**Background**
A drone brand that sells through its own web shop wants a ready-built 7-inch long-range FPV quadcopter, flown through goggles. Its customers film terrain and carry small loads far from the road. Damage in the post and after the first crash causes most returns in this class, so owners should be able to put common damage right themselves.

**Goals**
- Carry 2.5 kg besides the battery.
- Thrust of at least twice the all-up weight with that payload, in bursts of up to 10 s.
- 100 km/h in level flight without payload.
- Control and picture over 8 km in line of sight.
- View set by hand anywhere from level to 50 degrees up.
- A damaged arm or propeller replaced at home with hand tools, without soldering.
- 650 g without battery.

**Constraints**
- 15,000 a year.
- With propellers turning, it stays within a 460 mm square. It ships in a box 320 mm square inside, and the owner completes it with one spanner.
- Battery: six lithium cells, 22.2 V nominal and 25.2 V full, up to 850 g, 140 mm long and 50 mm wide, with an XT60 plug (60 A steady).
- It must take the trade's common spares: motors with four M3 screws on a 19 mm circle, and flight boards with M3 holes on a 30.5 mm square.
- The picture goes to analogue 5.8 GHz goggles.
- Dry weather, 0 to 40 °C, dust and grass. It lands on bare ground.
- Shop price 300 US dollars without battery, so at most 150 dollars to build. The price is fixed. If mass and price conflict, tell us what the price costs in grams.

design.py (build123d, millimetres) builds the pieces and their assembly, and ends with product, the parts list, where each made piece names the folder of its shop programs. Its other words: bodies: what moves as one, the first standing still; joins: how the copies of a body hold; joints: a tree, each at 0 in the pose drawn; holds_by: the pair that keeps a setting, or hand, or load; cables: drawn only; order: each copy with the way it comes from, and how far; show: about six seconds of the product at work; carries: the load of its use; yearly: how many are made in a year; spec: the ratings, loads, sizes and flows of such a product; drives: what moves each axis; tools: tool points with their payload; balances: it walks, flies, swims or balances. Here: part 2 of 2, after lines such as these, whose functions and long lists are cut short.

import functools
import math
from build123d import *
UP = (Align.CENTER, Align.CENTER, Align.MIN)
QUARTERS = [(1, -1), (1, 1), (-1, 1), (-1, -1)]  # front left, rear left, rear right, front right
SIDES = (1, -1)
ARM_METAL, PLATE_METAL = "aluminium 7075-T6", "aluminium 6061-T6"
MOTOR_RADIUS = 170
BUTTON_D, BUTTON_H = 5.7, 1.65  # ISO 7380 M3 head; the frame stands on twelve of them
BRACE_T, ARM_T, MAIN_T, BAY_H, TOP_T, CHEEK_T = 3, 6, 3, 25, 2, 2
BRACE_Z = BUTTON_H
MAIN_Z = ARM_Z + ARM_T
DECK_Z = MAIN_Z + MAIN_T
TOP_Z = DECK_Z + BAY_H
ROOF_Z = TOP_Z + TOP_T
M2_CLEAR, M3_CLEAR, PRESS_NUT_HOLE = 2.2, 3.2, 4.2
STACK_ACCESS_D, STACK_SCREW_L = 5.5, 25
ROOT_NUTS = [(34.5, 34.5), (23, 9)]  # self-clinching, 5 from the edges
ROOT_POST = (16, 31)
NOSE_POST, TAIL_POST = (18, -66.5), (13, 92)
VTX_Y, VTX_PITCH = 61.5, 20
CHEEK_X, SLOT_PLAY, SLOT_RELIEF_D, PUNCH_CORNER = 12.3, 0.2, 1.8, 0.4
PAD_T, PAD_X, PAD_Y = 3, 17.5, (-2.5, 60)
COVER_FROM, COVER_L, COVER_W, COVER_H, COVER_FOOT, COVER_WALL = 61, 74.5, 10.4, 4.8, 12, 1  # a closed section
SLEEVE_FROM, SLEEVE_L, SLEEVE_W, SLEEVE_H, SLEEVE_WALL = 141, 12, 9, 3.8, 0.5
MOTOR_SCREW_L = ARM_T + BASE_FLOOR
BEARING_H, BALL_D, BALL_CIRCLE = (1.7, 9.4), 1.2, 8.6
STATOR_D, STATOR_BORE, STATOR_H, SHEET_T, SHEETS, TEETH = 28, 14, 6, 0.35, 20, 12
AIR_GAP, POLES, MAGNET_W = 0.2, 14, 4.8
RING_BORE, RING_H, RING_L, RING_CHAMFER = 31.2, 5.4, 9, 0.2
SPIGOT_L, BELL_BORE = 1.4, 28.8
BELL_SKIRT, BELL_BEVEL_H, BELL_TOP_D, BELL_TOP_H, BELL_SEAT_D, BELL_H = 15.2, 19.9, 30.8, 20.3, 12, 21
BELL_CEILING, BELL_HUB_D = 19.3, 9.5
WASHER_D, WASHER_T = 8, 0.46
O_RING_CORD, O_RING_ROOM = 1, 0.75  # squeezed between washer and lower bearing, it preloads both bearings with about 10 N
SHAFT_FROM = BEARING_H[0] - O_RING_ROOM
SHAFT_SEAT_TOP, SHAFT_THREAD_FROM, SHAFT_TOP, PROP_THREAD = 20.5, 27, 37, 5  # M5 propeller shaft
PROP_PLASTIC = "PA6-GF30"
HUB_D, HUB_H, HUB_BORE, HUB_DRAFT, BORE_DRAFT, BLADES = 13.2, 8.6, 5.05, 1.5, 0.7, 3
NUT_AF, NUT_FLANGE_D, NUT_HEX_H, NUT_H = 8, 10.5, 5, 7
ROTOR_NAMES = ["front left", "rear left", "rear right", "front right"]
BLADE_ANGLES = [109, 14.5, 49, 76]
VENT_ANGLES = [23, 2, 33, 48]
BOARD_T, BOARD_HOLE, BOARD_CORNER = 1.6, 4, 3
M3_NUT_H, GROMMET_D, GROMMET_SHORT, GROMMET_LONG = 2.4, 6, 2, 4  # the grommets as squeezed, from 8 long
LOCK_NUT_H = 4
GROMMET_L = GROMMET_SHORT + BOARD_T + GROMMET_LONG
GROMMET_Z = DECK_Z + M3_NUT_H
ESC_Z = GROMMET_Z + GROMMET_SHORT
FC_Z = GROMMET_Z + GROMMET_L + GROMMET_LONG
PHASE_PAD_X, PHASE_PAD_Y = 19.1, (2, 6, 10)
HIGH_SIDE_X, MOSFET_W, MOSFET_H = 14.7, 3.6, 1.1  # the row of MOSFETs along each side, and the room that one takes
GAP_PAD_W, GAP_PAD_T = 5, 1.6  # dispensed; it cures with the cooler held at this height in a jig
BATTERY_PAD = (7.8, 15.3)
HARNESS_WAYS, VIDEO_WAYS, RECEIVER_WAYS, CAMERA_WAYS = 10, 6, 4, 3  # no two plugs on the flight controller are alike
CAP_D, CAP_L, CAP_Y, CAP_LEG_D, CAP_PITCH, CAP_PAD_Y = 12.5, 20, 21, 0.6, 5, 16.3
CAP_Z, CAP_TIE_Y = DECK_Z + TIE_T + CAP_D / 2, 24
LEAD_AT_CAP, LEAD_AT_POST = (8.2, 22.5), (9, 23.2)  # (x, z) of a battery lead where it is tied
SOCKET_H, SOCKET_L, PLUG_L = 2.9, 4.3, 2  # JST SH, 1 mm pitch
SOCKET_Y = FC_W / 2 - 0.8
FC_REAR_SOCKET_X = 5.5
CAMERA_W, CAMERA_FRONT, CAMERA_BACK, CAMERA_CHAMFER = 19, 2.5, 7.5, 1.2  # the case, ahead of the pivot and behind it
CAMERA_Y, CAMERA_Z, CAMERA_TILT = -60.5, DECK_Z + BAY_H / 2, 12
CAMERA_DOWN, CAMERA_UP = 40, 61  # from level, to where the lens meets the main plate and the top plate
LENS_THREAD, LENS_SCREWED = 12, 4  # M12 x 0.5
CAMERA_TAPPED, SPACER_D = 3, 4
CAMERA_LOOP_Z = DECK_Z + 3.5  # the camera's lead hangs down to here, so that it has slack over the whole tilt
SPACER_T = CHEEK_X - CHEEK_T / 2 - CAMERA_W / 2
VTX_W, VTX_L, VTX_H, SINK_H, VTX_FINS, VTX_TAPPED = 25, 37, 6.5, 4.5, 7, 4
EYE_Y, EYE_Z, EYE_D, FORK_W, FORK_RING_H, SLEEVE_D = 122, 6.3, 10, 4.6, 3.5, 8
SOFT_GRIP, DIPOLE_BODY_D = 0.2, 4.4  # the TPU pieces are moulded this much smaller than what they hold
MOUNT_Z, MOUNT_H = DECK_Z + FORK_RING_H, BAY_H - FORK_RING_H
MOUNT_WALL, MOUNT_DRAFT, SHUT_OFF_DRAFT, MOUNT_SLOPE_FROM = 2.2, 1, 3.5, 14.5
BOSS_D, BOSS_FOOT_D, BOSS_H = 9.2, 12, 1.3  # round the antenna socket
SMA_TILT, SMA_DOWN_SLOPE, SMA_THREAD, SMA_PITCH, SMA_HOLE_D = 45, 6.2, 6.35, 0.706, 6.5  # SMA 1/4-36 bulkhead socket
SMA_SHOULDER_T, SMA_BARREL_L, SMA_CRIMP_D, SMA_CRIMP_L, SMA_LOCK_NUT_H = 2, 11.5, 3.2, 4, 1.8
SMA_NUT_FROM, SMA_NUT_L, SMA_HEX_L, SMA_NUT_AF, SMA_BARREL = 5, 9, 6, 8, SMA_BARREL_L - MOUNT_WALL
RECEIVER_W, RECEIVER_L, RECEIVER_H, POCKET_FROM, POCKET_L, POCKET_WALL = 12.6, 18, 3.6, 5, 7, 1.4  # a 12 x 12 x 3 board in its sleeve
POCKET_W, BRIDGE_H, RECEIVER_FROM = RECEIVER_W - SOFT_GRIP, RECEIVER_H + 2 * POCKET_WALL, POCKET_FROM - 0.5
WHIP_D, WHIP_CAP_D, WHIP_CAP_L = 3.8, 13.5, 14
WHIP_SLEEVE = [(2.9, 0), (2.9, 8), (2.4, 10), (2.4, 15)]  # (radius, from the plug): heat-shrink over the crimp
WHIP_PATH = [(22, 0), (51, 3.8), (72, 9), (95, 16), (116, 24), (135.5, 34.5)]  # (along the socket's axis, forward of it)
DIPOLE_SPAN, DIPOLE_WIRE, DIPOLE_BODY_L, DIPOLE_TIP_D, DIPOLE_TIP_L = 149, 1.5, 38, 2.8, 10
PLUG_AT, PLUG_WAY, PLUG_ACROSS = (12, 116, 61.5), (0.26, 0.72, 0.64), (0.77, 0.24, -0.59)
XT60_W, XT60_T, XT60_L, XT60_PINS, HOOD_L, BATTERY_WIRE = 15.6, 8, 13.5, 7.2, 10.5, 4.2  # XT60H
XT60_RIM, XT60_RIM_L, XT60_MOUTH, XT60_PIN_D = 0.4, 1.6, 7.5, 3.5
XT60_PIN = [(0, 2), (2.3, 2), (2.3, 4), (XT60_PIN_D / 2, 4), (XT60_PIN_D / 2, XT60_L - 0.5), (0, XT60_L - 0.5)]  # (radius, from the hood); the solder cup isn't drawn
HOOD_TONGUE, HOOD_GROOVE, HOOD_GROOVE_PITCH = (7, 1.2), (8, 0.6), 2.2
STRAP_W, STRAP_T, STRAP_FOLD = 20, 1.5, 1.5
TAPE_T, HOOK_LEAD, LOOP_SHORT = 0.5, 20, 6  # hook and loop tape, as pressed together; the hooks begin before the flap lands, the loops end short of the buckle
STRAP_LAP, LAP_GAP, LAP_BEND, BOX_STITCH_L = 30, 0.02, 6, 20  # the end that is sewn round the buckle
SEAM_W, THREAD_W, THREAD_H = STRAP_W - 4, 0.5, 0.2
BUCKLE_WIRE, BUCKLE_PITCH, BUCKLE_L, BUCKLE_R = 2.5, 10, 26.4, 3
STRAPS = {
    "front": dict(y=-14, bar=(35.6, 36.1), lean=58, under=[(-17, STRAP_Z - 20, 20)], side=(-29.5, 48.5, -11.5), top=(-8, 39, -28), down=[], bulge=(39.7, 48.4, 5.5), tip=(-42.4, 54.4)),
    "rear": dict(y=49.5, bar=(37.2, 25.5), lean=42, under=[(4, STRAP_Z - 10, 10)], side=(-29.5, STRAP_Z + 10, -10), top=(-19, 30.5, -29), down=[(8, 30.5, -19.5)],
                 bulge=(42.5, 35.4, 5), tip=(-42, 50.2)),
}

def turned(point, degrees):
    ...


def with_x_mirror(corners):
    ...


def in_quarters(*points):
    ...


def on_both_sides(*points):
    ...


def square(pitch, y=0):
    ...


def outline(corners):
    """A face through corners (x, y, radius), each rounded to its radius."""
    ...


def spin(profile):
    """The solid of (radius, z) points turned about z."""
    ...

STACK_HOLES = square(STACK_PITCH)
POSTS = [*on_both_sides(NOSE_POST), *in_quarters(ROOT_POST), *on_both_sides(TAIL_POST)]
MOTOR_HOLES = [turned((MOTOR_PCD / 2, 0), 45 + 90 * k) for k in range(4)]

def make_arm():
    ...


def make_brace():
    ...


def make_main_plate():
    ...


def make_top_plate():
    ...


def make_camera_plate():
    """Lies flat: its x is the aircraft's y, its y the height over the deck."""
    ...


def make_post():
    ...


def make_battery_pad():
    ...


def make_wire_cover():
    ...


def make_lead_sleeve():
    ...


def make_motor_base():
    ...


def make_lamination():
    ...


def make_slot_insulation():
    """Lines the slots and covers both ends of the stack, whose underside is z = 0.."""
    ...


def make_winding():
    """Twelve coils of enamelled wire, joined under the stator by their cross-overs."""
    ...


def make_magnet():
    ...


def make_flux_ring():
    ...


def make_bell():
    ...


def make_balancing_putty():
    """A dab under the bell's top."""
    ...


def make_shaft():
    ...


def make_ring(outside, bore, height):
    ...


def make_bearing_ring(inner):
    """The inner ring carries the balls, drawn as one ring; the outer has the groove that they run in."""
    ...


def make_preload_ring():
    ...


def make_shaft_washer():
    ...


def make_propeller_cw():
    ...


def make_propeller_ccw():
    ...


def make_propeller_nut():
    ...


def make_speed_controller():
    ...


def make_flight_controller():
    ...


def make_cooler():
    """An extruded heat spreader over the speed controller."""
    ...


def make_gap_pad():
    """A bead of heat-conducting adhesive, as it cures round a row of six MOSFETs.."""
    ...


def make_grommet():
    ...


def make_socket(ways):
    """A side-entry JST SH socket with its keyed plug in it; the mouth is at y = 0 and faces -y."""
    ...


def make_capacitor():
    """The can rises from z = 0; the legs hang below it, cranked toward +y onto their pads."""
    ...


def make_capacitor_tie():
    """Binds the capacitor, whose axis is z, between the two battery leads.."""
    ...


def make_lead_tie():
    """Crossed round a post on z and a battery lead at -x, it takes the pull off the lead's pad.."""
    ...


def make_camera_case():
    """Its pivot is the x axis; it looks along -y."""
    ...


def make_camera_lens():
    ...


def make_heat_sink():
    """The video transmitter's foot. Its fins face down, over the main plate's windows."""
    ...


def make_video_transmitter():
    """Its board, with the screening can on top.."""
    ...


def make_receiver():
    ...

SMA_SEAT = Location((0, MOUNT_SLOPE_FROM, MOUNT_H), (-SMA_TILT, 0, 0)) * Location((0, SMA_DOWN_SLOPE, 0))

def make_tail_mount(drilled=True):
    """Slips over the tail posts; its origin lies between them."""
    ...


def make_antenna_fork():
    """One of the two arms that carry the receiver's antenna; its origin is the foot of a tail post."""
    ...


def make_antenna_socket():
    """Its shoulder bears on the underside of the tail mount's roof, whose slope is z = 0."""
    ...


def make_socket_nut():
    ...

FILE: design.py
def make_antenna_plug():
    with BuildPart() as plug:
        with BuildSketch(Plane.XY.offset(SMA_NUT_FROM + SMA_NUT_L)):
            RegularPolygon(SMA_NUT_AF / 2, 6, major_radius=False)
        extrude(amount=-SMA_HEX_L)
        with Locations((0, 0, SMA_NUT_FROM)):
            Cylinder(SMA_NUT_AF / 2 - 0.1, SMA_NUT_L, align=UP)
        Cylinder(SMA_THREAD / 2, SMA_BARREL, align=UP, mode=Mode.SUBTRACT)
    return plug.part


def make_video_antenna():
    """A semi-rigid stem, bent up from its plug, with a capped circular-polarised head."""
    start = SMA_NUT_FROM + SMA_NUT_L
    with BuildPart() as antenna:
        with BuildLine() as stem:
            Line((0, 0, start), (0, 0, WHIP_PATH[0][0]))
            Spline(*((0, -forward, along) for along, forward in WHIP_PATH), tangents=((0, 0, 1), (0, -0.55, 0.83)))
        with BuildSketch(Plane.XY.offset(start)):
            Circle(WHIP_D / 2)
        sweep(path=stem.wire())
        add(spin([(r, start + z) for r, z in [(0, 0), *WHIP_SLEEVE, (0, WHIP_SLEEVE[-1][1])]]))
        with Locations(Plane(stem.wire() @ 1, z_dir=stem.wire() % 1)):
            add(spin([(0, -4), (2.6, -4), (3, 0), (WHIP_CAP_D / 2 - 1, 0.5), (WHIP_CAP_D / 2, 1.5), (WHIP_CAP_D / 2, WHIP_CAP_L - 1), (WHIP_CAP_D / 2 - 1, WHIP_CAP_L), (0, WHIP_CAP_L)]))
    return antenna.part


def make_receiver_antenna():
    """A 915 MHz T dipole along x; its feed points to -y."""
    inner = TAIL_POST[0] - FORK_W / 2
    with BuildPart() as antenna:
        for d, length in ((DIPOLE_WIRE, DIPOLE_SPAN - 2), (DIPOLE_BODY_D, DIPOLE_BODY_L)):
            Cylinder(d / 2, length, rotation=(0, 90, 0))
        with Locations(*on_both_sides(((DIPOLE_SPAN - DIPOLE_TIP_L) / 2, 0))):
            Cylinder(DIPOLE_TIP_D / 2, DIPOLE_TIP_L, rotation=(0, 90, 0))
        fillet([antenna.edges().sort_by(Axis.X)[k] for k in (0, -1)], 1.2)
        with BuildSketch():
            add(outline(with_x_mirror([(1.8, -7.5, 0.5), (2.6, -3.6, 3), (inner, -2.4, 0), (inner, 2.6, 0)])))
        extrude(amount=2.5, both=True)
    return antenna.part


def xt60_section(inset):
    w, t, key = XT60_W / 2 - inset, XT60_T / 2 - inset, 2.6 - inset / 2
    return outline([(w, -t, 0.4), (w, t, 0.4), (key - w, t, 0.4), (-w, t - key, 0.4), (-w, key - t, 0.4), (key - w, -t, 0.4)])


def hood_tongue(depth):
    """Rises from z = 0 in the middle of the plug's wide faces."""
    with BuildPart(mode=Mode.PRIVATE) as tongue:
        with BuildSketch(Plane.XZ):
            Trapezoid(*HOOD_TONGUE, 40, align=(Align.CENTER, Align.MIN))
        extrude(amount=depth / 2, both=True)
    return tongue.part


def make_battery_plug():
    """The keyed shroud of a male XT60H, with a rim where it meets the hood."""
    notch = hood_tongue(XT60_T + 2 * XT60_RIM)
    with BuildPart() as plug:
        extrude(xt60_section(0), amount=XT60_L)
        extrude(xt60_section(-XT60_RIM), amount=XT60_RIM_L)
        extrude(xt60_section(0.8).moved(Location((0, 0, XT60_L))), amount=-XT60_MOUTH, mode=Mode.SUBTRACT)
        add(notch, mode=Mode.SUBTRACT)
        with Locations(*on_both_sides((XT60_PINS / 2, 0))):
            add(spin(XT60_PIN), mode=Mode.SUBTRACT)
    return plug.part


def make_plug_pin():
    """Its collar is moulded into the plug; the free end is hollow and slit crosswise."""
    with BuildPart() as pin:
        add(spin(XT60_PIN))
        with BuildSketch(Plane.XY.offset(XT60_L)):
            Circle(XT60_PIN_D / 4)
            for angle in (45, 135):
                Rectangle(XT60_W, 0.4, rotation=angle)
        extrude(amount=1.5 - XT60_MOUTH, mode=Mode.SUBTRACT)
    return pin.part


def make_plug_hood():
    tongue = hood_tongue(XT60_T)
    with BuildPart() as hood:
        for z, width, depth in ((0, XT60_W - 2.2, XT60_T - 0.6), (HOOD_L / 2, XT60_W - 0.6, XT60_T), (HOOD_L, XT60_W, XT60_T)):
            with BuildSketch(Plane.XY.offset(z)):
                RectangleRounded(width, depth, 1.5)
        loft(ruled=True)
        with Locations((0, 0, HOOD_L)):
            add(tongue)
        for side in SIDES:
            with BuildSketch(Plane.XZ.offset(side * XT60_T / 2)):
                with Locations((0, HOOD_L / 2)), GridLocations(0, HOOD_GROOVE_PITCH, 1, 3):
                    SlotOverall(*HOOD_GROOVE)
            extrude(amount=0.4, both=True, mode=Mode.SUBTRACT)
    return hood.part


# ---------------------------------------------------------------- Straps


def tangent(a, b):
    """Where a band leaves circle a and meets circle b, and its heading in radians."""
    dx, dz = b[0] - a[0], b[1] - a[1]
    heading = math.atan2(dz, dx) - math.asin((b[2] - a[2]) / math.hypot(dx, dz))
    return *(Vector(x + r * math.sin(heading), z - r * math.cos(heading)) for x, z, r in (a, b)), heading


def strap_runs(name):
    """The straight runs of a strap and the circles between them: sewn round one bar of the buckle, under the top plate,
    over the battery's place, round the other bar, and back on itself, where hook and loop tape close it."""
    s, wrap, layer = STRAPS[name], STRAP_FOLD + STRAP_T / 2, STRAP_T + 2 * TAPE_T
    slack = STRAP_FOLD - BUCKLE_WIRE / 2
    first, second = ((s["bar"][0] + x, s["bar"][1] + z, wrap) for x, z in (turned((along, 0), s["lean"]) for along in (-slack, BUCKLE_PITCH + slack)))
    leaves, _, heading = tangent(first, s["under"][0])
    lap_layer = STRAP_T + LAP_GAP
    closes = math.sqrt((LAP_BEND + wrap + 0.1) ** 2 - (LAP_BEND + lap_layer - wrap) ** 2)
    end, bend = (leaves + Vector(*turned(point, math.degrees(heading))) for point in ((STRAP_LAP, lap_layer), (closes, lap_layer + LAP_BEND)))
    back = [(x, z, layer - r) for x, z, r in (s["top"], s["side"])]
    circles = [(end.X, end.Y, 0), (bend.X, bend.Y, -LAP_BEND), first, *s["under"], s["side"], s["top"], *s["down"], second, s["bulge"], *back, (*s["tip"], 0)]
    return [tangent(a, b) for a, b in zip(circles, circles[1:])], circles[1:-1]


def band(runs, left, right):
    """The face between two lines that follow a strap's runs at these distances to its left."""
    sides = [[(*(p + Vector(-math.sin(h), math.cos(h)) * offset for p in (a, b)), h) for a, b, h in runs] for offset in (left, right)]
    with BuildSketch(mode=Mode.PRIVATE) as face:
        with BuildLine():
            for side in sides:
                for (a, b, heading), after in zip(side, [*side[1:], None]):
                    Line(a, b)
                    if after:
                        TangentArc(b, after[0], tangent=(math.cos(heading), math.sin(heading)))
            Line(sides[0][0][0], sides[1][0][0])
            Line(sides[0][-1][1], sides[1][-1][1])
        make_face()
    return face.sketch


def make_strap(name):
    """Lies in the xy plane as seen from the nose, with its width along z."""
    section = band(strap_runs(name)[0], STRAP_T / 2, -STRAP_T / 2)
    with BuildPart() as strap:
        extrude(section, amount=STRAP_W / 2, both=True)
    return strap.part


def make_front_strap():
    return make_strap("front")


def make_rear_strap():
    return make_strap("rear")


def make_tape(runs, lead):
    """Sewn on a strap along these runs, from `lead` before the end of the first.."""
    (start, end, heading), *others = runs
    section = band([(end - (end - start).normalized() * lead, end, heading), *others], STRAP_T / 2 + TAPE_T, STRAP_T / 2)
    with BuildPart() as tape:
        extrude(section, amount=STRAP_W / 2, both=True)
    return tape.part


def make_hook_tape(name):
    """Under the outer flap, up to its tip."""
    return make_tape(strap_runs(name)[0][-3:], HOOK_LEAD)


def make_loop_tape(name):
    """All over the battery's place, so that the flap holds on any size of battery."""
    *runs, (start, bar, heading) = strap_runs(name)[0][3:-4]
    return make_tape([*runs, (start, bar - (bar - start).normalized() * LOOP_SHORT, heading)], 1)


def make_seam(name):
    """The row of stitches along both edges and across the tip of a strap's outer flap."""
    *runs, (start, tip, heading) = strap_runs(name)[0][-4:]
    rows, between = (band([*runs, (start, tip - (tip - start).normalized() * short, heading)], -STRAP_T / 2, -STRAP_T / 2 - THREAD_H) for short in (1, 1 + THREAD_W))
    with BuildPart() as seam:
        extrude(rows, amount=(SEAM_W + THREAD_W) / 2, both=True)
        extrude(between, amount=(SEAM_W - THREAD_W) / 2, both=True, mode=Mode.SUBTRACT)
    return seam.part


def make_box_stitch():
    """A box and its two diagonals, sewn through both layers of a strap's lap; only the thread on the outer face is drawn."""
    slant = math.degrees(math.atan2(SEAM_W, BOX_STITCH_L))
    with BuildPart() as stitch:
        with BuildSketch():
            Rectangle(BOX_STITCH_L + THREAD_W, SEAM_W + THREAD_W)
            Rectangle(BOX_STITCH_L - THREAD_W, SEAM_W - THREAD_W, mode=Mode.SUBTRACT)
            for side in SIDES:
                Rectangle(math.hypot(BOX_STITCH_L, SEAM_W), THREAD_W, rotation=side * slant)
        extrude(amount=THREAD_H)
    return stitch.part


def lap_face(name):
    start, _, heading = strap_runs(name)[0][0]
    return Location(start, math.degrees(heading)) * Location((BOX_STITCH_L / 2 + 2, -STRAP_T / 2, 0), (90, 0, 0))


def make_buckle():
    """A closed wire ring whose long bars lie along z, at x = 0 and x = BUCKLE_PITCH."""
    half = BUCKLE_L / 2
    with BuildPart() as buckle:
        with BuildLine() as wire:
            FilletPolyline((0, 0, -half), (0, 0, half), (BUCKLE_PITCH, 0, half), (BUCKLE_PITCH, 0, -half), radius=BUCKLE_R, close=True)
        with BuildSketch():
            Circle(BUCKLE_WIRE / 2)
        sweep(path=wire.wire())
    return buckle.part


# ---------------------------------------------------------------- Standard fasteners


def make_screw(d, length, head, key):
    """head: its (radius, z) outline from the bearing face up; key: the hexagon socket across flats."""
    with BuildPart() as screw:
        add(spin([(0, -length), (0.38 * d, -length), (d / 2, 0.12 * d - length), (d / 2, 0), *head, (0, head[-1][1])]))
        with BuildSketch(Plane.XY.offset(head[-1][1])):
            RegularPolygon(key / 2, 6, major_radius=False)
        extrude(amount=-0.6 * head[-1][1], mode=Mode.SUBTRACT)
    return screw.part


def make_button_screw(length):
    with BuildPart() as screw:
        with BuildSketch(Plane.XZ):
            with BuildLine():
                Polyline((1.25, BUTTON_H), (0, BUTTON_H), (0, -length), (1.15, -length), (1.5, 0.35 - length), (1.5, 0), (BUTTON_D / 2, 0), (BUTTON_D / 2, 0.25))
                RadiusArc((1.25, BUTTON_H), (BUTTON_D / 2, 0.25), 3)
            make_face()
        revolve(axis=Axis.Z)
        with BuildSketch(Plane.XY.offset(BUTTON_H)):
            RegularPolygon(1, 6, major_radius=False)
        extrude(amount=-1.1, mode=Mode.SUBTRACT)
    return screw.part


def make_cap_screw(d, length):
    radius, key = {2: (1.9, 1.5), 3: (2.75, 2.5)}[d]
    return make_screw(d, length, [(radius, 0), (radius, 0.9 * d), (radius - 0.08 * d, d)], key)


def make_nut(height):
    """M3; what stands over the hexagon is the collar of the nylon insert."""
    with BuildPart() as nut:
        with BuildSketch():
            RegularPolygon(2.75, 6, major_radius=False)
        extrude(amount=M3_NUT_H)
        Cylinder(2.5, height, align=UP)
        Cylinder(1.5, height, align=UP, mode=Mode.SUBTRACT)
    return nut.part


def make_press_nut():
    with BuildPart() as nut:
        add(spin([(1.5, -0.9), (PRESS_NUT_HOLE / 2, -0.9), (PRESS_NUT_HOLE / 2, 0), (3.15, 0), (3.15, 1.5), (1.5, 1.5)]))
    return nut.part


# ---------------------------------------------------------------- Places

FLIP = Location((0, 0, 0), (180, 0, 0))
HEADINGS = [math.degrees(math.atan2(sy, sx)) for sx, sy in QUARTERS]
ARM_TOPS = [Location((0, 0, MAIN_Z), heading) for heading in HEADINGS]
ARMS = [top * (FLIP if sx * sy < 0 else Location((0, 0, -ARM_T))) for top, (sx, sy) in zip(ARM_TOPS, QUARTERS)]
MOTORS = [top * Location((MOTOR_RADIUS, 0, 0)) for top in ARM_TOPS]
ROTORS = [Location(motor.position, angle) for motor, angle in zip(MOTORS, VENT_ANGLES)]
PROPELLERS = [Location(motor.position + Vector(0, 0, BELL_H), angle) for motor, angle in zip(MOTORS, BLADE_ANGLES)]
CAMERA = Location((0, CAMERA_Y, CAMERA_Z), (-CAMERA_TILT, 0, 0))
MOUNT = Location((0, TAIL_POST[1], MOUNT_Z))
SMA = MOUNT * SMA_SEAT
PLUG = Location(Plane(PLUG_AT, x_dir=Vector(PLUG_WAY).cross(Vector(PLUG_ACROSS)).cross(Vector(PLUG_WAY)), z_dir=PLUG_WAY))
STRAP_PLACES = {name: Location((0, s["y"], 0), (90, 0, 0)) for name, s in STRAPS.items()}
FC_TOP, ESC_TOP = FC_Z + BOARD_T, ESC_Z + BOARD_T
STACK_SOCKETS = [Location((0, -SOCKET_Y, ESC_TOP)), Location((0, -SOCKET_Y, FC_Z), (0, 180, 0))]


def at(z, x=0, y=0):
    return Location((x, y, z))


def sideways(side, x):
    """On the camera's pivot, with z pointing outward."""
    return Location((side * x, CAMERA_Y, CAMERA_Z), (0, 90 * side, 0))


if __name__ == "__main__":
    arm, post, camera_plate, pad, cover, sleeve = make_arm(), make_post(), make_camera_plate(), make_battery_pad(), make_wire_cover(), make_lead_sleeve()
    base, lamination, winding, magnet, flux_ring = make_motor_base(), make_lamination(), make_winding(), make_magnet(), make_flux_ring()
    bell, shaft, washer, propeller_nut = make_bell(), make_shaft(), make_shaft_washer(), make_propeller_nut()
    insulation, putty, preload_ring = make_slot_insulation(), make_balancing_putty(), make_preload_ring()
    inner_ring, outer_ring = make_bearing_ring(inner=True), make_bearing_ring(inner=False)
    button = {length: make_button_screw(length) for length in (5, 8, MOTOR_SCREW_L, 14, 18)}
    stack_screw, small_screw = make_cap_screw(3, STACK_SCREW_L), make_cap_screw(2, 6)
    press_nut, nut, lock_nut, grommet, spacer = make_press_nut(), make_nut(M3_NUT_H), make_nut(LOCK_NUT_H), make_grommet(), make_ring(SPACER_D, M2_CLEAR, SPACER_T)
    stack_socket, lead_tie, fork, buckle = make_socket(HARNESS_WAYS), make_lead_tie(), make_antenna_fork(), make_buckle()
    gap_pad, box_stitch, plug_pin = make_gap_pad(), make_box_stitch(), make_plug_pin()
    assembly = Compound(children=[
        at(MAIN_Z) * make_main_plate(),  # Main plate-1

        at(BRACE_Z) * make_brace(),  # Brace-1
        at(TOP_Z) * make_top_plate(),  # Top plate-1
        *[place * arm for place in ARMS],  # Arm
        *[at(DECK_Z, *p) * post for p in POSTS],  # Post
        *[Location(Plane.YZ.offset(side * CHEEK_X - CHEEK_T / 2)) * at(0, 0, DECK_Z) * camera_plate for side in SIDES],  # Camera plate
        *[at(DECK_Z, *p) * press_nut for p in in_quarters(*ROOT_NUTS)],  # Press nut
        *[at(BRACE_Z, *p) * FLIP * button[14] for p in in_quarters(*ROOT_NUTS)],  # Arm screw
        *[at(BRACE_Z, *p) * FLIP * button[18] for p in in_quarters(ROOT_POST)],  # Long arm screw
        *[at(MAIN_Z, *p) * FLIP * button[8] for p in on_both_sides(NOSE_POST, TAIL_POST)],  # Post screw
        *[at(ROOF_Z, *p) * button[8] for p in POSTS],  # Top screw
        *[Location((side * PAD_X, y, ROOF_Z), 90 + 90 * side) * pad for y in PAD_Y for side in SIDES],  # Battery pad
        *[top * at(0, COVER_FROM) * cover for top in ARM_TOPS],  # Wire cover
        *[top * at(0, SLEEVE_FROM) * sleeve for top in ARM_TOPS],  # Lead sleeve
        *[motor * base for motor in MOTORS],  # Motor base
        *[motor * at(-ARM_T, *p) * FLIP * button[MOTOR_SCREW_L] for motor in MOTORS for p in MOTOR_HOLES],  # Motor screw
        *[motor * at(STATOR_H + k * SHEET_T) * lamination for motor in MOTORS for k in range(SHEETS)],  # Stator lamination
        *[motor * at(STATOR_H) * insulation for motor in MOTORS],  # Slot insulation
        *[motor * at(STATOR_H) * winding for motor in MOTORS],  # Stator winding
        *[motor * at(h) * outer_ring for motor in MOTORS for h in BEARING_H],  # Bearing outer ring
        *[rotor * at(h) * inner_ring for rotor in ROTORS for h in BEARING_H],  # Bearing inner ring
        *[rotor * shaft for rotor in ROTORS],  # Motor shaft
        *[rotor * bell for rotor in ROTORS],  # Rotor bell
        *[rotor * at(RING_H) * flux_ring for rotor in ROTORS],  # Flux ring
        *[rotor * Location((0, 0, STATOR_H), 360 * k / POLES) * magnet for rotor in ROTORS for k in range(POLES)],  # Rotor magnet
        *[rotor * at(BELL_CEILING, 0, BELL_BORE / 2 - 1.5) * putty for rotor in ROTORS],  # Balancing putty
        *[rotor * at(SHAFT_FROM + O_RING_ROOM / 2) * preload_ring for rotor in ROTORS],  # Preload ring
        *[rotor * at(SHAFT_FROM - WASHER_T) * washer for rotor in ROTORS],  # Shaft washer
        *[rotor * at(SHAFT_FROM - WASHER_T) * FLIP * button[5] for rotor in ROTORS],  # Shaft screw
        *[place * make_propeller_cw() for place in PROPELLERS[::2]],  # Propeller CW
        *[place * make_propeller_ccw() for place in PROPELLERS[1::2]],  # Propeller CCW
        *[place * at(HUB_H) * propeller_nut for place in PROPELLERS],  # Propeller nut
        *[at(MAIN_Z, *p) * FLIP * stack_screw for p in STACK_HOLES],  # Stack screw
        *[at(DECK_Z, *p) * nut for p in STACK_HOLES],  # Stack nut
        *[at(GROMMET_Z + 2 * GROMMET_L, *p) * lock_nut for p in STACK_HOLES],  # Stack lock nut
        *[at(0, *p) * place * grommet for place in (at(GROMMET_Z), at(GROMMET_Z + 2 * GROMMET_L) * FLIP) for p in STACK_HOLES],  # Grommet
        at(ESC_Z) * make_speed_controller(),  # Speed controller-1
        *[at(ESC_TOP, side * HIGH_SIDE_X) * gap_pad for side in SIDES],  # Gap pad
        at(ESC_TOP + GAP_PAD_T) * make_cooler(),  # Cooler-1
        at(FC_Z) * make_flight_controller(),  # Flight controller-1
        Location((0, CAP_Y, CAP_Z), (-90, 0, 0)) * make_capacitor(),  # Capacitor-1
        Location((0, CAP_TIE_Y, CAP_Z), (90, 0, 0)) * make_capacitor_tie(),  # Capacitor tie-1
        *[Location((side * ROOT_POST[0], ROOT_POST[1], LEAD_AT_POST[1]), (0, 90 - 90 * side, 0)) * lead_tie for side in SIDES],  # Lead tie
        *[place * stack_socket for place in STACK_SOCKETS],  # Stack socket
        Location((0, -SOCKET_Y, FC_TOP)) * make_socket(CAMERA_WAYS),  # Camera socket-1
        Location((-FC_REAR_SOCKET_X, SOCKET_Y, FC_TOP), 180) * make_socket(RECEIVER_WAYS),  # Signal socket-1
        Location((FC_REAR_SOCKET_X, SOCKET_Y, FC_TOP), 180) * make_socket(VIDEO_WAYS),  # Video socket-1
        CAMERA * make_camera_case(),  # Camera case-1
        CAMERA * Location((0, -CAMERA_FRONT, 0), (90, 0, 0)) * make_camera_lens(),  # Camera lens-1
        *[sideways(side, CAMERA_W / 2) * spacer for side in SIDES],  # Camera spacer
        *[sideways(side, CHEEK_X + CHEEK_T / 2) * small_screw for side in SIDES],  # Camera screw
        at(DECK_Z, 0, VTX_Y) * make_heat_sink(),  # Transmitter heat sink-1
        at(DECK_Z, 0, VTX_Y) * make_video_transmitter(),  # Video transmitter-1
        *[at(MAIN_Z, *p) * FLIP * small_screw for p in square(VTX_PITCH, VTX_Y)],  # Transmitter screw
        MOUNT * make_tail_mount(),  # Tail mount-1
        MOUNT * at(POCKET_WALL, 0, RECEIVER_FROM) * make_receiver(),  # Receiver-1
        *[at(DECK_Z, *p) * fork for p in on_both_sides(TAIL_POST)],  # Antenna fork
        at(EYE_Z, 0, EYE_Y) * make_receiver_antenna(),  # Receiver antenna-1
        SMA * make_antenna_socket(),  # Antenna socket-1
        SMA * at(BOSS_H) * make_socket_nut(),  # Socket nut-1
        SMA * make_antenna_plug(),  # Antenna plug-1
        SMA * make_video_antenna(),  # Video antenna-1
        PLUG * make_plug_hood(),  # Plug hood-1
        PLUG * at(HOOD_L) * make_battery_plug(),  # Battery plug-1
        *[PLUG * at(HOOD_L, side * XT60_PINS / 2) * plug_pin for side in SIDES],  # Plug pin
        STRAP_PLACES["front"] * make_front_strap(),  # Front strap-1
        STRAP_PLACES["rear"] * make_rear_strap(),  # Rear strap-1
        STRAP_PLACES["front"] * make_seam("front"),  # Front strap seam-1
        STRAP_PLACES["rear"] * make_seam("rear"),  # Rear strap seam-1
        STRAP_PLACES["front"] * make_hook_tape("front"),  # Front hook tape-1
        STRAP_PLACES["rear"] * make_hook_tape("rear"),  # Rear hook tape-1
        STRAP_PLACES["front"] * make_loop_tape("front"),  # Front loop tape-1
        STRAP_PLACES["rear"] * make_loop_tape("rear"),  # Rear loop tape-1
        *[STRAP_PLACES[name] * lap_face(name) * box_stitch for name in STRAPS],  # Box stitch
        *[STRAP_PLACES[name] * Location((*s["bar"], 0), s["lean"]) * buckle for name, s in STRAPS.items()],  # Buckle
    ])


def copies(name, count, first=1):
    return [f"{name}-{k}" for k in range(first, first + count)]


def of_motor(name, motor, each=1):
    return copies(name, each, motor * each + 1)


def post_at(x, y):
    return f"Post-{POSTS.index((x, y)) + 1}"


def made(folder, material, finish, **more):
    return {"folder": folder, "material": material, "finish": finish, **more}


def thread(male, d, pitch, start, end):
    return {"male": male, "d": d, "pitch": pitch, "from": list(start), "to": list(end)}


FRAME_BLACK = "#23262c anodised"
BEARING = "ball bearing MR126ZZ 6 x 12 x 4"
CAMERA_UNIT = "FPV camera 19 mm, 1500 TVL, 2.1 mm lens, 5-30 V 0.6 W"
VIDEO_ANTENNA = "5.8 GHz RHCP antenna 150 mm with SMA plug"
TRANSMITTER = "5.8 GHz video transmitter 2.5 W with heat sink, 7-28 V"
CABLE_TIE = "nylon cable tie 100 x 2.5"
THREAD = "bonded nylon sewing thread, Tex 70"
XT60 = "XT60H battery plug 60 A with hood"

pieces = {
    "Main plate": made("main_plate", PLATE_METAL, FRAME_BLACK),
    "Brace": made("brace", PLATE_METAL, FRAME_BLACK),
    "Top plate": made("top_plate", PLATE_METAL, FRAME_BLACK),
    "Arm": made("arm", ARM_METAL, FRAME_BLACK),
    "Camera plate": made("camera_plate", PLATE_METAL, FRAME_BLACK),
    "Post": made("post", "aluminium 6061-T6", "#202227 anodised"),
    "Battery pad": made("battery_pad", "rubber CR", "black rubber"),
    "Wire cover": made("wire_cover", "PVC", "#202227 plastic"),
    "Motor base": made("motor_base", "aluminium 7075-T6", "#3a3e46 anodised"),
    "Stator lamination": made("stator_lamination", "electrical steel M270-35A", "steel"),
    "Motor shaft": made("motor_shaft", "stainless steel 420", "stainless steel", threads=[thread(True, PROP_THREAD, 0.8, (0, 0, SHAFT_TOP), (0, 0, SHAFT_THREAD_FROM))]),
    "Rotor bell": made("rotor_bell", "aluminium 7075-T6", "#3a3e46 anodised"),
    "Flux ring": made("flux_ring", "mild steel S235", "#26282c paint"),
    "Shaft washer": made("shaft_washer", "brass C260", "brass"),
    "Propeller CW": made("propeller_cw", PROP_PLASTIC, "#8d96a3 plastic"),
    "Propeller CCW": made("propeller_ccw", PROP_PLASTIC, "#8d96a3 plastic"),
    "Speed controller": made("speed_controller", "FR4", "black plastic"),
    "Cooler": made("cooler", "aluminium 6063-T6", "#202227 anodised"),
    "Flight controller": made("flight_controller", "FR4", "black plastic"),
    "Tail mount": made("tail_mount", "TPU", "#202227 plastic"),
    "Antenna fork": made("antenna_fork", "TPU", "#202227 plastic"),
    "Front strap": made("front_strap", "fabric", "#2a2e36 fabric"),
    "Rear strap": made("rear_strap", "fabric", "#2a2e36 fabric"),
    "Buckle": {"bought": "welded rectangular ring for 20 mm webbing, 2.5 mm wire", "material": "stainless steel 304", "finish": "stainless steel", "grams": 2.6},
    "Front strap seam": {"bought": THREAD, "material": "fabric", "finish": "#15171b fabric", "grams": 0.05},
    "Rear strap seam": {"bought": THREAD, "material": "fabric", "finish": "#15171b fabric", "grams": 0.05},
    **{f"{name} {kind} tape": {"bought": f"sew-on nylon {kind} tape 20 mm, from the roll", "material": "fabric", "finish": "#15171b fabric", "grams": grams}
       for name in ("Front", "Rear") for kind, grams in (("hook", 0.4), ("loop", 0.7))},
    "Box stitch": {"bought": THREAD, "material": "fabric", "finish": "#15171b fabric", "grams": 0.03},
    "Press nut": {"bought": "CLINCH M3"},
    "Arm screw": {"bought": "ISO7380 M3x14", "finish": "stainless steel"},
    "Long arm screw": {"bought": "ISO7380 M3x18", "finish": "stainless steel"},
    "Post screw": {"bought": "ISO7380 M3x8", "finish": "stainless steel"},
    "Top screw": {"bought": "ISO7380 M3x8", "finish": "stainless steel"},
    # A length of the drone trade, between ISO 7380's 8 and 10: it ends flush in the base, 1.3 mm from the winding
    "Motor screw": {"bought": "button head motor screw M3 x 9", "material": "steel", "finish": "stainless steel", "grams": 0.7,
                    "threads": [thread(True, 3, 0.5, (0, 0, -MOTOR_SCREW_L), (0, 0, 0))]},
    "Shaft screw": {"bought": "ISO7380 M3x5", "finish": "blackened steel"},
    "Stack screw": {"bought": "fully threaded socket cap screw M3 x 25", "material": "steel", "finish": "blackened steel", "grams": 1.5,
                    "threads": [thread(True, 3, 0.5, (0, 0, -STACK_SCREW_L), (0, 0, 0))]},
    "Stack nut": {"bought": "ISO4032 M3"},
    "Stack lock nut": {"bought": "ISO10511 M3"},
    "Camera screw": {"bought": "ISO4762 M2x6", "finish": "blackened steel"},
    "Transmitter screw": {"bought": "ISO4762 M2x6", "finish": "stainless steel"},
    "Propeller nut": {"bought": "flanged nylon-insert lock nut M5", "material": "steel", "finish": "blackened steel", "grams": 1.8,
                      "threads": [thread(False, PROP_THREAD, 0.8, (0, 0, 0), (0, 0, NUT_H))]},
    # Single balls, cage and shields aren't drawn
    "Bearing outer ring": {"bought": BEARING, "material": "steel", "finish": "steel", "grams": 1.2},
    "Bearing inner ring": {"bought": BEARING, "material": "steel", "finish": "steel", "grams": 0.5},
    "Preload ring": {"bought": "O-ring 6 x 1 NBR 70", "material": "rubber NBR", "finish": "black rubber", "grams": 0.02},
    "Slot insulation": {"bought": "epoxy resin for slot insulation, class H, 0.2 thick", "material": "resin", "finish": "#2f7d55 plastic", "grams": 0.4},
    "Balancing putty": {"bought": "epoxy resin putty for balancing", "material": "resin", "finish": "#3a6fc4 plastic", "grams": 0.004},
    # The wire is bought and wound on the insulated stack; its turns aren't drawn
    "Stator winding": {"bought": "three-phase motor winding of enamelled copper wire, 1300 rpm/V, 77 mOhm, 25 V 45 A", "material": "copper", "finish": "copper", "grams": 8},
    "Rotor magnet": {"bought": "arc magnet N52H 7 x 4.8 x 1.4", "material": "neodymium", "finish": "nickel", "grams": 0.35},
    "Lead sleeve": {"bought": "heat-shrink sleeve 9 mm", "material": "rubber", "finish": "black rubber", "grams": 0.2},
    "Grommet": {"bought": "M3 stack damping grommet 6 x 8", "material": "silicone", "finish": "black rubber", "grams": 0.2},
    "Gap pad": {"bought": "thermally conductive silicone resin adhesive, dispensed, 3 W/m K", "material": "silicone", "finish": "#8d9096 rubber", "grams": 0.3},
    "Capacitor": {"bought": "low-ESR electrolytic capacitor 1000 uF 35 V, 12.5 x 20", "material": "aluminium", "finish": "black plastic", "grams": 4},
    "Capacitor tie": {"bought": CABLE_TIE, "material": "PA6", "finish": "black plastic", "grams": 0.2},
    "Lead tie": {"bought": CABLE_TIE + ", crossed", "material": "PA6", "finish": "black plastic", "grams": 0.2},
    "Stack socket": {"bought": "JST SH 10-way socket with plug", "material": "PA6", "finish": "white plastic", "grams": 0.25},
    "Signal socket": {"bought": "JST SH 4-way socket with plug", "material": "PA6", "finish": "white plastic", "grams": 0.1},
    "Camera socket": {"bought": "JST SH 3-way socket with plug", "material": "PA6", "finish": "white plastic", "grams": 0.08},
    "Video socket": {"bought": "JST SH 6-way socket with plug", "material": "PA6", "finish": "white plastic", "grams": 0.15},
    "Camera case": {"bought": CAMERA_UNIT, "material": "ABS", "finish": "#2aa5d6 plastic", "grams": 5,
                    "threads": [thread(False, LENS_THREAD, 0.5, (0, -CAMERA_FRONT, 0), (0, LENS_SCREWED + 0.3 - CAMERA_FRONT, 0)),
                                *(thread(False, 2, 0.4, (side * CAMERA_W / 2, 0, 0), (side * (CAMERA_W / 2 - CAMERA_TAPPED), 0, 0)) for side in SIDES)]},
    "Camera lens": {"bought": CAMERA_UNIT, "material": "glass", "finish": "black plastic", "grams": 4, "threads": [thread(True, LENS_THREAD, 0.5, (0, 0, -LENS_SCREWED), (0, 0, 0))]},
    "Camera spacer": {"bought": "nylon spacer M2, 4 x 1.8", "material": "PA6", "finish": "black plastic", "grams": 0.02},
    "Transmitter heat sink": {"bought": TRANSMITTER, "material": "aluminium", "finish": "#747982 anodised", "grams": 10,
                              "threads": [thread(False, 2, 0.4, (x, y, 0), (x, y, VTX_TAPPED)) for x, y in square(VTX_PITCH)]},
    "Video transmitter": {"bought": TRANSMITTER, "material": "FR4", "finish": "black plastic", "grams": 9},
    "Receiver": {"bought": "ELRS 915 MHz receiver in shrink sleeve, 5 V 0.5 W", "material": "FR4", "finish": "#b9bec6 plastic", "grams": 0.8},
    "Receiver antenna": {"bought": "915 MHz T antenna", "material": "PVC", "finish": "black plastic", "grams": 3.4},
    "Antenna socket": {"bought": "SMA bulkhead socket with MMCX pigtail", "material": "brass", "finish": "gold", "grams": 3.1,
                       "threads": [thread(True, SMA_THREAD, SMA_PITCH, (0, 0, SMA_BARREL), (0, 0, -MOUNT_WALL))]},
    "Socket nut": {"bought": "SMA bulkhead nut 1/4-36", "material": "brass", "finish": "gold", "grams": 0.4,
                   "threads": [thread(False, SMA_THREAD, SMA_PITCH, (0, 0, 0), (0, 0, SMA_LOCK_NUT_H))]},
    "Antenna plug": {"bought": VIDEO_ANTENNA, "material": "brass", "finish": "gold", "grams": 2.5,
                     "threads": [thread(False, SMA_THREAD, SMA_PITCH, (0, 0, SMA_NUT_FROM), (0, 0, SMA_BARREL))]},
    "Video antenna": {"bought": VIDEO_ANTENNA, "material": "ABS", "finish": "black plastic", "grams": 9},
    "Battery plug": {"bought": XT60, "material": "PA6", "finish": "#f6d32d plastic", "grams": 1.5},
    "Plug pin": {"bought": XT60, "material": "brass", "finish": "gold", "grams": 1},
    "Plug hood": {"bought": XT60, "material": "PA6", "finish": "#5d626b plastic", "grams": 0.8},
}

ROTOR_BODIES = [f"{name} rotor" for name in ROTOR_NAMES]
PROPELLER_COPIES = ["Propeller CW-1", "Propeller CCW-1", "Propeller CW-2", "Propeller CCW-2"]
TURNING = {"Motor shaft": 1, "Rotor bell": 1, "Flux ring": 1, "Rotor magnet": POLES, "Balancing putty": 1, "Bearing inner ring": 2, "Preload ring": 1, "Shaft washer": 1, "Shaft screw": 1, "Propeller nut": 1}
FREE_RPM = 1300 * 22.2
RATED_NM, PEAK_NM, THRUST_N, PAYLOAD_KG = 0.18, 0.33, 23.5, 2.5  # 25 A steady and 45.4 A peak at 7.3 mN m/A


def motor_joins(m):
    base, bell, ring, shaft, insulation = (f"{name}-{m + 1}" for name in ("Motor base", "Rotor bell", "Flux ring", "Motor shaft", "Slot insulation"))
    sheets = of_motor("Stator lamination", m, SHEETS)
    return [*([lower, upper, "glue"] for lower, upper in zip(sheets, sheets[1:])),  # bonding varnish, baked under pressure on a mandrel with the flat
            [insulation, sheets[0], "glue"], [f"Stator winding-{m + 1}", insulation, "glue"],  # the winding is varnished
            *([sheet, base, "glue"] for sheet in sheets), *([outer, base, "glue"] for outer in of_motor("Bearing outer ring", m, 2)),  # retaining compound
            [shaft, bell, "press"], [ring, bell, "glue"], *([magnet, ring, "glue"] for magnet in of_motor("Rotor magnet", m, POLES)), [f"Balancing putty-{m + 1}", bell, "glue"],
            [f"Shaft screw-{m + 1}", shaft, "glue"],  # threadlocker
            [f"Wire cover-{m + 1}", f"Arm-{m + 1}", "glue"]]  # double-sided tape


ABOVE, BELOW = (0, 0, 1), (0, 0, -1)
SMA_WAY = (0, math.sin(math.radians(SMA_TILT)), math.cos(math.radians(SMA_TILT)))


def put(names, way=None, travel=0):
    return {"put": [names] if isinstance(names, str) else names, **({"from": list(way), "travel": travel} if way else {})}


def motor_steps(m):
    one = lambda name: f"{name}-{m + 1}"
    sheets, bearings = of_motor("Stator lamination", m, SHEETS), list(zip(of_motor("Bearing outer ring", m, 2), of_motor("Bearing inner ring", m, 2)))
    return [{"group": one("rotor"), "steps": [put(one("Rotor bell")), put(one("Motor shaft"), BELOW, 30), put(one("Flux ring"), BELOW, 20), put(of_motor("Rotor magnet", m, POLES), BELOW, 15),
                                             {"put": [one("Balancing putty")], "in_place": "poured"}]},  # each rotor is balanced on its journal, to 0.06 g mm
            {"group": one("stator"), "steps": [put(sheets[0]), *(put(sheet, ABOVE, 10) for sheet in sheets[1:]), {"put": [one("Slot insulation")], "in_place": "poured"},
                                              {"put": [one("Stator winding")], "in_place": "wound"}]},
            {"group": one("motor"), "steps": [put(one("Motor base")), put(list(bearings[0]), BELOW, 8), put(list(bearings[1]), ABOVE, 8), put("@" + one("stator"), ABOVE, 12),
                                             put("@" + one("rotor"), ABOVE, 20), put(one("Preload ring"), BELOW, 5), put(one("Shaft washer"), BELOW, 5), put(one("Shaft screw"), BELOW, 8)]},
            put("@" + one("motor"), ABOVE, 20), put(of_motor("Motor screw", m, 4), BELOW, 12), put(one("Lead sleeve"), ABOVE, 10), put(one("Wire cover"), ABOVE, 10)]


order = [
    put("Main plate-1"), put(copies("Stack screw", 4), BELOW, 28), put(copies("Stack nut", 4), ABOVE, 25), put(copies("Press nut", 8), ABOVE, 5),
    *(put(arm_copy, (sx * math.sqrt(0.5), sy * math.sqrt(0.5), 0), 55) for arm_copy, (sx, sy) in zip(copies("Arm", 4), QUARTERS)), put("Brace-1", BELOW, 10), put(copies("Arm screw", 8), BELOW, 16),
    put(copies("Post", 8), ABOVE, 10), put(copies("Long arm screw", 4), BELOW, 20), put(copies("Post screw", 4), BELOW, 10),
    *(step for m in range(4) for step in motor_steps(m)),
    {"group": "speed controller", "steps": [put("Speed controller-1"), put("Stack socket-1", ABOVE, 5), {"put": copies("Gap pad", 2), "in_place": "poured"}, put("Cooler-1", ABOVE, 5),
                                            put(copies("Grommet", 4), ABOVE, 8)]},
    put("@speed controller", ABOVE, 25), put("Capacitor-1", ABOVE, 30), {"put": ["Capacitor tie-1", *copies("Lead tie", 2)], "in_place": "tied"},
    {"group": "flight controller", "steps": [put("Flight controller-1"), put("Stack socket-2", BELOW, 5), put(["Video socket-1", "Signal socket-1", "Camera socket-1"], ABOVE, 5), put(copies("Grommet", 4, 5), BELOW, 8)]},
    put("@flight controller", ABOVE, 20), put(copies("Stack lock nut", 4), ABOVE, 10),
    put(["Transmitter heat sink-1", "Video transmitter-1"], ABOVE, 30), put(copies("Transmitter screw", 4), BELOW, 8),
    {"group": "camera", "steps": [put(["Camera case-1", "Camera lens-1"]),
                                  *(put(f"{name}-{k + 1}", (side, 0, 0), 10) for k, side in enumerate(SIDES) for name in ("Camera spacer", "Camera plate", "Camera screw"))]},
    put("@camera", ABOVE, 35),
    {"group": "receiver antenna", "steps": [put("Receiver antenna-1"), *(put(f"Antenna fork-{k + 1}", (side, 0, 0), 70) for k, side in enumerate(SIDES))]},
    put("@receiver antenna", ABOVE, 40),
    {"group": "tail", "steps": [put("Tail mount-1"), {"put": ["Antenna socket-1"], "path": [[-(SMA_BARREL_L + 0.3) * v for v in SMA_WAY], [0, -25, 0]]},
                                put("Socket nut-1", SMA_WAY, 10), put("Receiver-1", (0, -1, 0), 25)]},
    put("@tail", ABOVE, 25), put(["Plug hood-1", "Battery plug-1", *copies("Plug pin", 2)], ABOVE, 10),
    put("Top plate-1", ABOVE, 10), put(copies("Top screw", 8), ABOVE, 10), put(copies("Battery pad", 4), ABOVE, 5),
    put(copies("Buckle", 2), (1, 0, 0), 20), {"put": ["Front strap-1", "Rear strap-1"], "in_place": "threaded"},
    # Tapes and stitches are sewn before the straps go on, and are threaded with them
    {"put": ["Front loop tape-1", "Rear loop tape-1"], "in_place": "threaded"}, {"put": ["Front hook tape-1", "Rear hook tape-1"], "in_place": "threaded"},
    {"put": [*copies("Box stitch", 2), "Front strap seam-1", "Rear strap seam-1"], "in_place": "threaded"},
    put(["Antenna plug-1", "Video antenna-1"], SMA_WAY, 10), put(PROPELLER_COPIES, ABOVE, 20), put(copies("Propeller nut", 4), ABOVE, 12),
]


def lead(d, finish, *stops):
    """stops: (point, direction), or (body, point, direction) off the frame."""
    rounded = lambda v: [round(k, 2) for k in v]
    return {"d": d, "finish": finish, "through": [[stop[0] if len(stop) == 3 else "frame", rounded(stop[-2]), rounded(Vector(stop[-1]).normalized())] for stop in stops]}


def motor_lead(sx, sy, k):
    """From the winding, through sleeve and cover, over the arm's root to a pad; k = 0 is the outermost of three."""
    across, mirrored = (k - 1) * 2.5, lambda p: (sx * p[0], sy * p[1], p[2])
    on_arm = [((160.3, across, 3.4), (-1, 0, -0.45)), ((154, across, SLEEVE_H / 2), (-1, 0, 0)), ((SLEEVE_FROM, across, SLEEVE_H / 2), (-1, 0, 0)),
              ((COVER_FROM + COVER_L, across, COVER_H / 2), (-1, 0, 0)), ((COVER_FROM + 0.5, across, COVER_H / 2), (-1, 0, 0)), ((52.5, across, 6.4), (-1, 0, 0.6))]
    stops = [(turned((u, v, MAIN_Z + h), 45), turned(way, 45)) for (u, v, h), way in on_arm]
    stops += [((33.5 - 2.6 * k, 18 + 1.6 * k, ESC_TOP + 0.6), (-0.35, -1, 0.05)), ((PHASE_PAD_X, PHASE_PAD_Y[k], ESC_TOP + 1.1), (-1, -0.5, 0))]
    return lead(2.2, "black rubber", *((mirrored(p), mirrored(way)) for p, way in stops))


def battery_lead(side, finish):
    end = (PLUG * at(0, side * 2.4)).position
    return lead(BATTERY_WIRE, finish, ((side * BATTERY_PAD[0], BATTERY_PAD[1], ESC_TOP + BATTERY_WIRE / 2), (0, 1, 0.05)),
                *(((side * x, y, z), (0, 1, 0.05)) for (x, z), y in ((LEAD_AT_CAP, CAP_TIE_Y), (LEAD_AT_POST, ROOT_POST[1]))),
                ((side * 5, 70, 26), (-side * 0.15, 1, 0.3)), ((side * 2.3 + 0.5, 89.5, TOP_Z + 1), (0.1, 0.72, 0.68)), (end, PLUG_WAY))


def wires(count, pitch=1):
    return [(k - (count - 1) / 2) * pitch for k in range(count)]


PLUG_MOUTH, ESC_PLUG_Z, FC_PLUG_Z = SOCKET_Y + PLUG_L, ESC_TOP + SOCKET_H / 2, FC_TOP + SOCKET_H / 2
HARNESS_R = (FC_Z - SOCKET_H / 2 - ESC_PLUG_Z) / 2
RECEIVER_Y, RECEIVER_Z = TAIL_POST[1] + RECEIVER_FROM, MOUNT_Z + POCKET_WALL
RED, BLACK, WHITE, YELLOW = "#d8232a rubber", "black rubber", "white rubber", "#e8c72a rubber"

# Rails
#   22.2 V (25.2 full): six-cell battery > XT60H plug > 12 AWG leads > speed controller, with the 1000 uF capacitor; 50 A in a hover with the full payload, 182 A in a burst.
#     It passes three 0.5 mOhm 6 W shunts into two 3 oz planes. A 26 V suppressor on each board clamps it, and all that it feeds bears 36 V or more.
#   10 V 0.6 A and 3.3 V 0.08 A: converter and regulator on the speed controller, for its gate drivers and processors.
#   9 V 2 A: converter on the flight controller > 6-way lead > video transmitter, 1.1 A on two contacts a pole, with video and control wires.
#   5 V 3 A: converter on the flight controller > camera (3 wires) and receiver (4 wires); 3.3 V 0.5 A from it for processor, gyro, barometer and overlay chip.
# Each motor: a bridge of six MOSFETs (40 V, 1.4 mOhm, with gate resistors) > three 18 AWG leads; its position comes from back-EMF, so there is no encoder or brake.
#   At 4 x 25 A the board loses 14 W and stands 55 K over the air, with its cooler; 10 s at 4 x 45 A add 39 K.
# The 10-way harness carries battery voltage and ground on several contacts each, the current signal and the four throttle signals.
cables = [
    *(motor_lead(sx, sy, k) for sx, sy in QUARTERS for k in range(3)),
    battery_lead(1, RED), battery_lead(-1, BLACK),
    *(lead(0.8, finish, ((x, -PLUG_MOUTH, ESC_PLUG_Z), (0, -1, 0)), ((x, -PLUG_MOUTH - HARNESS_R - 0.5, ESC_PLUG_Z + HARNESS_R), ABOVE),
           ((x, -PLUG_MOUTH, ESC_PLUG_Z + 2 * HARNESS_R), (0, 1, 0))) for x, finish in zip(wires(HARNESS_WAYS), [BLACK, BLACK, YELLOW, *[WHITE] * 4, BLACK, RED, RED])),
    *(lead(0.9, finish, ((x, -PLUG_MOUTH, FC_PLUG_Z), (0, -1, 0)), ((x - 7.5, -37, CAMERA_LOOP_Z), (0, -1, 0)), ("camera", (CAMERA * at(0, x, CAMERA_BACK)).position, (0.4, -1, 0)))
      for x, finish in zip(wires(CAMERA_WAYS), [BLACK, WHITE, RED])),
    *(lead(0.9, finish, ((FC_REAR_SOCKET_X + x, PLUG_MOUTH, FC_PLUG_Z), (0, 1, 0)), ((2.5 + x, 39, 30.5), (-0.2, 1, -0.2)), ((x, 47, DECK_Z + VTX_H), (0, 0.3, -1)))
      for x, finish in zip(wires(VIDEO_WAYS), [RED, RED, BLACK, BLACK, YELLOW, WHITE])),
    *(lead(0.9, finish, ((x - FC_REAR_SOCKET_X, PLUG_MOUTH, FC_PLUG_Z), (0, 1, 0)), ((x - 9, 45, 30), (-0.2, 1, -0.15)), ((x - 11.5, 68, 23.7), (0.1, 1, -0.15)),
           ((x - 4, 85, RECEIVER_Z + 2), (0.4, 1, 0)), ((x - 2, RECEIVER_Y, RECEIVER_Z + RECEIVER_H / 2), (0, 1, 0))) for x, finish in zip(wires(RECEIVER_WAYS), [RED, BLACK, YELLOW, WHITE])),
    lead(1.8, "#b5774a plastic", ((3, VTX_Y + VTX_L / 2, DECK_Z + SINK_H + 0.5), (0, 1, 0)), ((1.5, 94, 24.2), (-0.15, 1, 0.15)), ((SMA * at(-MOUNT_WALL - SMA_SHOULDER_T - SMA_CRIMP_L)).position, SMA_WAY)),
    lead(1.1, BLACK, ((0, EYE_Y - 13, RECEIVER_Z), (0, -0.2, -1)), ((0, EYE_Y - 13.5, EYE_Z + 5.5), BELOW), ((0, EYE_Y - 7.5, EYE_Z), (0, 1, 0))),
]

product = {
    "name": "7-inch long-range FPV quadcopter",
    "yearly": 15000,
    "pieces": pieces,
    "bodies": {"frame": ["Main plate-1"],
               **{body: [PROPELLER_COPIES[m], *(copy for name, each in TURNING.items() for copy in of_motor(name, m, each))] for m, body in enumerate(ROTOR_BODIES)},
               "camera": ["Camera case-1", "Camera lens-1", *copies("Camera screw", 2)]},
    # Every screw that goes into metal is set with removable threadlocker; only the shafts' screws are listed so
    "joins": [*(join for m in range(4) for join in motor_joins(m)),
              *([nut_copy, "Main plate-1", "press"] for nut_copy in copies("Press nut", 8)),
              *([pad_copy, "Top plate-1", "glue"] for pad_copy in copies("Battery pad", 4)),
              *([pad_copy, face, "glue"] for pad_copy in copies("Gap pad", 2) for face in ("Speed controller-1", "Cooler-1")),
              ["Capacitor-1", "Speed controller-1", "solder"], ["Stack socket-1", "Speed controller-1", "solder"],
              *([socket, "Flight controller-1", "solder"] for socket in ["Stack socket-2", "Video socket-1", "Signal socket-1", "Camera socket-1"]),
              ["Capacitor tie-1", "Capacitor-1", "tie"], *([tie_copy, post_at(side * ROOT_POST[0], ROOT_POST[1]), "tie"] for tie_copy, side in zip(copies("Lead tie", 2), SIDES)),
              ["Receiver-1", "Tail mount-1", "press"], *(["Receiver antenna-1", fork_copy, "press"] for fork_copy in copies("Antenna fork", 2)),
              *([soft, post_at(*p), "press"] for fork_copy, p in zip(copies("Antenna fork", 2), on_both_sides(TAIL_POST)) for soft in (fork_copy, "Tail mount-1")),
              # The box stitch sews each strap's end back on itself, and so shuts the buckle in its eye
              *([f"{name} strap-1", sewn, "sew"] for k, name in enumerate(("Front", "Rear"), 1)
                for sewn in (f"Box stitch-{k}", f"{name} strap seam-1", f"{name} hook tape-1", f"{name} loop tape-1")),
              # Each strap is a closed loop round the top plate; it is slack, and can slide between the posts, until a battery fills it
              ["Front strap-1", "Top plate-1", "tie"], ["Rear strap-1", "Top plate-1", "tie"]],
    "joints": [*({"name": name, "type": "hinge", "on": "frame", "moves": body, "at": list(motor.position), "axis": [0, 0, 1]} for name, body, motor in zip(ROTOR_NAMES, ROTOR_BODIES, MOTORS)),
               # Set by hand, and clamped through the spacers by the two side screws
               {"name": "camera tilt", "type": "hinge", "on": "frame", "moves": "camera", "at": [0, CAMERA_Y, CAMERA_Z], "axis": [-1, 0, 0], "range": [-CAMERA_DOWN - CAMERA_TILT, CAMERA_UP - CAMERA_TILT],
                "holds_by": ["Camera spacer-1", "Camera case-1"]}],
    "drives": [{"joint": name, "by": [f"Stator winding-{m + 1}", f"Flux ring-{m + 1}"], "rated": RATED_NM, "peak": PEAK_NM, "speed": FREE_RPM * 6} for m, name in enumerate(ROTOR_NAMES)],
    "tools": [{"on": "Top plate-1", "at": [0, 0, ROOF_Z + PAD_T], "payload_kg": PAYLOAD_KG}],
    "balances": True,
    "carries": [{"on": copies("Battery pad", 4), "newtons": 33}],  # battery and payload
    "cables": cables,
    "order": order,
    "show": [{"move": {"camera tilt": 25}, "seconds": 1},
             {"move": {name: turn * 2160 for name, turn in zip(ROTOR_NAMES, (-1, 1, -1, 1))}, "seconds": 4, "steady": True},
             {"move": {"camera tilt": 0}, "seconds": 1}],
    "spec": {"grams": 650, "volts": 22.2, "watts": 4 * 1059, "mates": [["Main plate-1", "holes 30.5"], ["Arm-1", "PCD 19"]],
             "loads": [{"on": "Motor base-1", "newtons": THRUST_N, "way": list(ABOVE)}]},  # full thrust; the four arms are alike
}
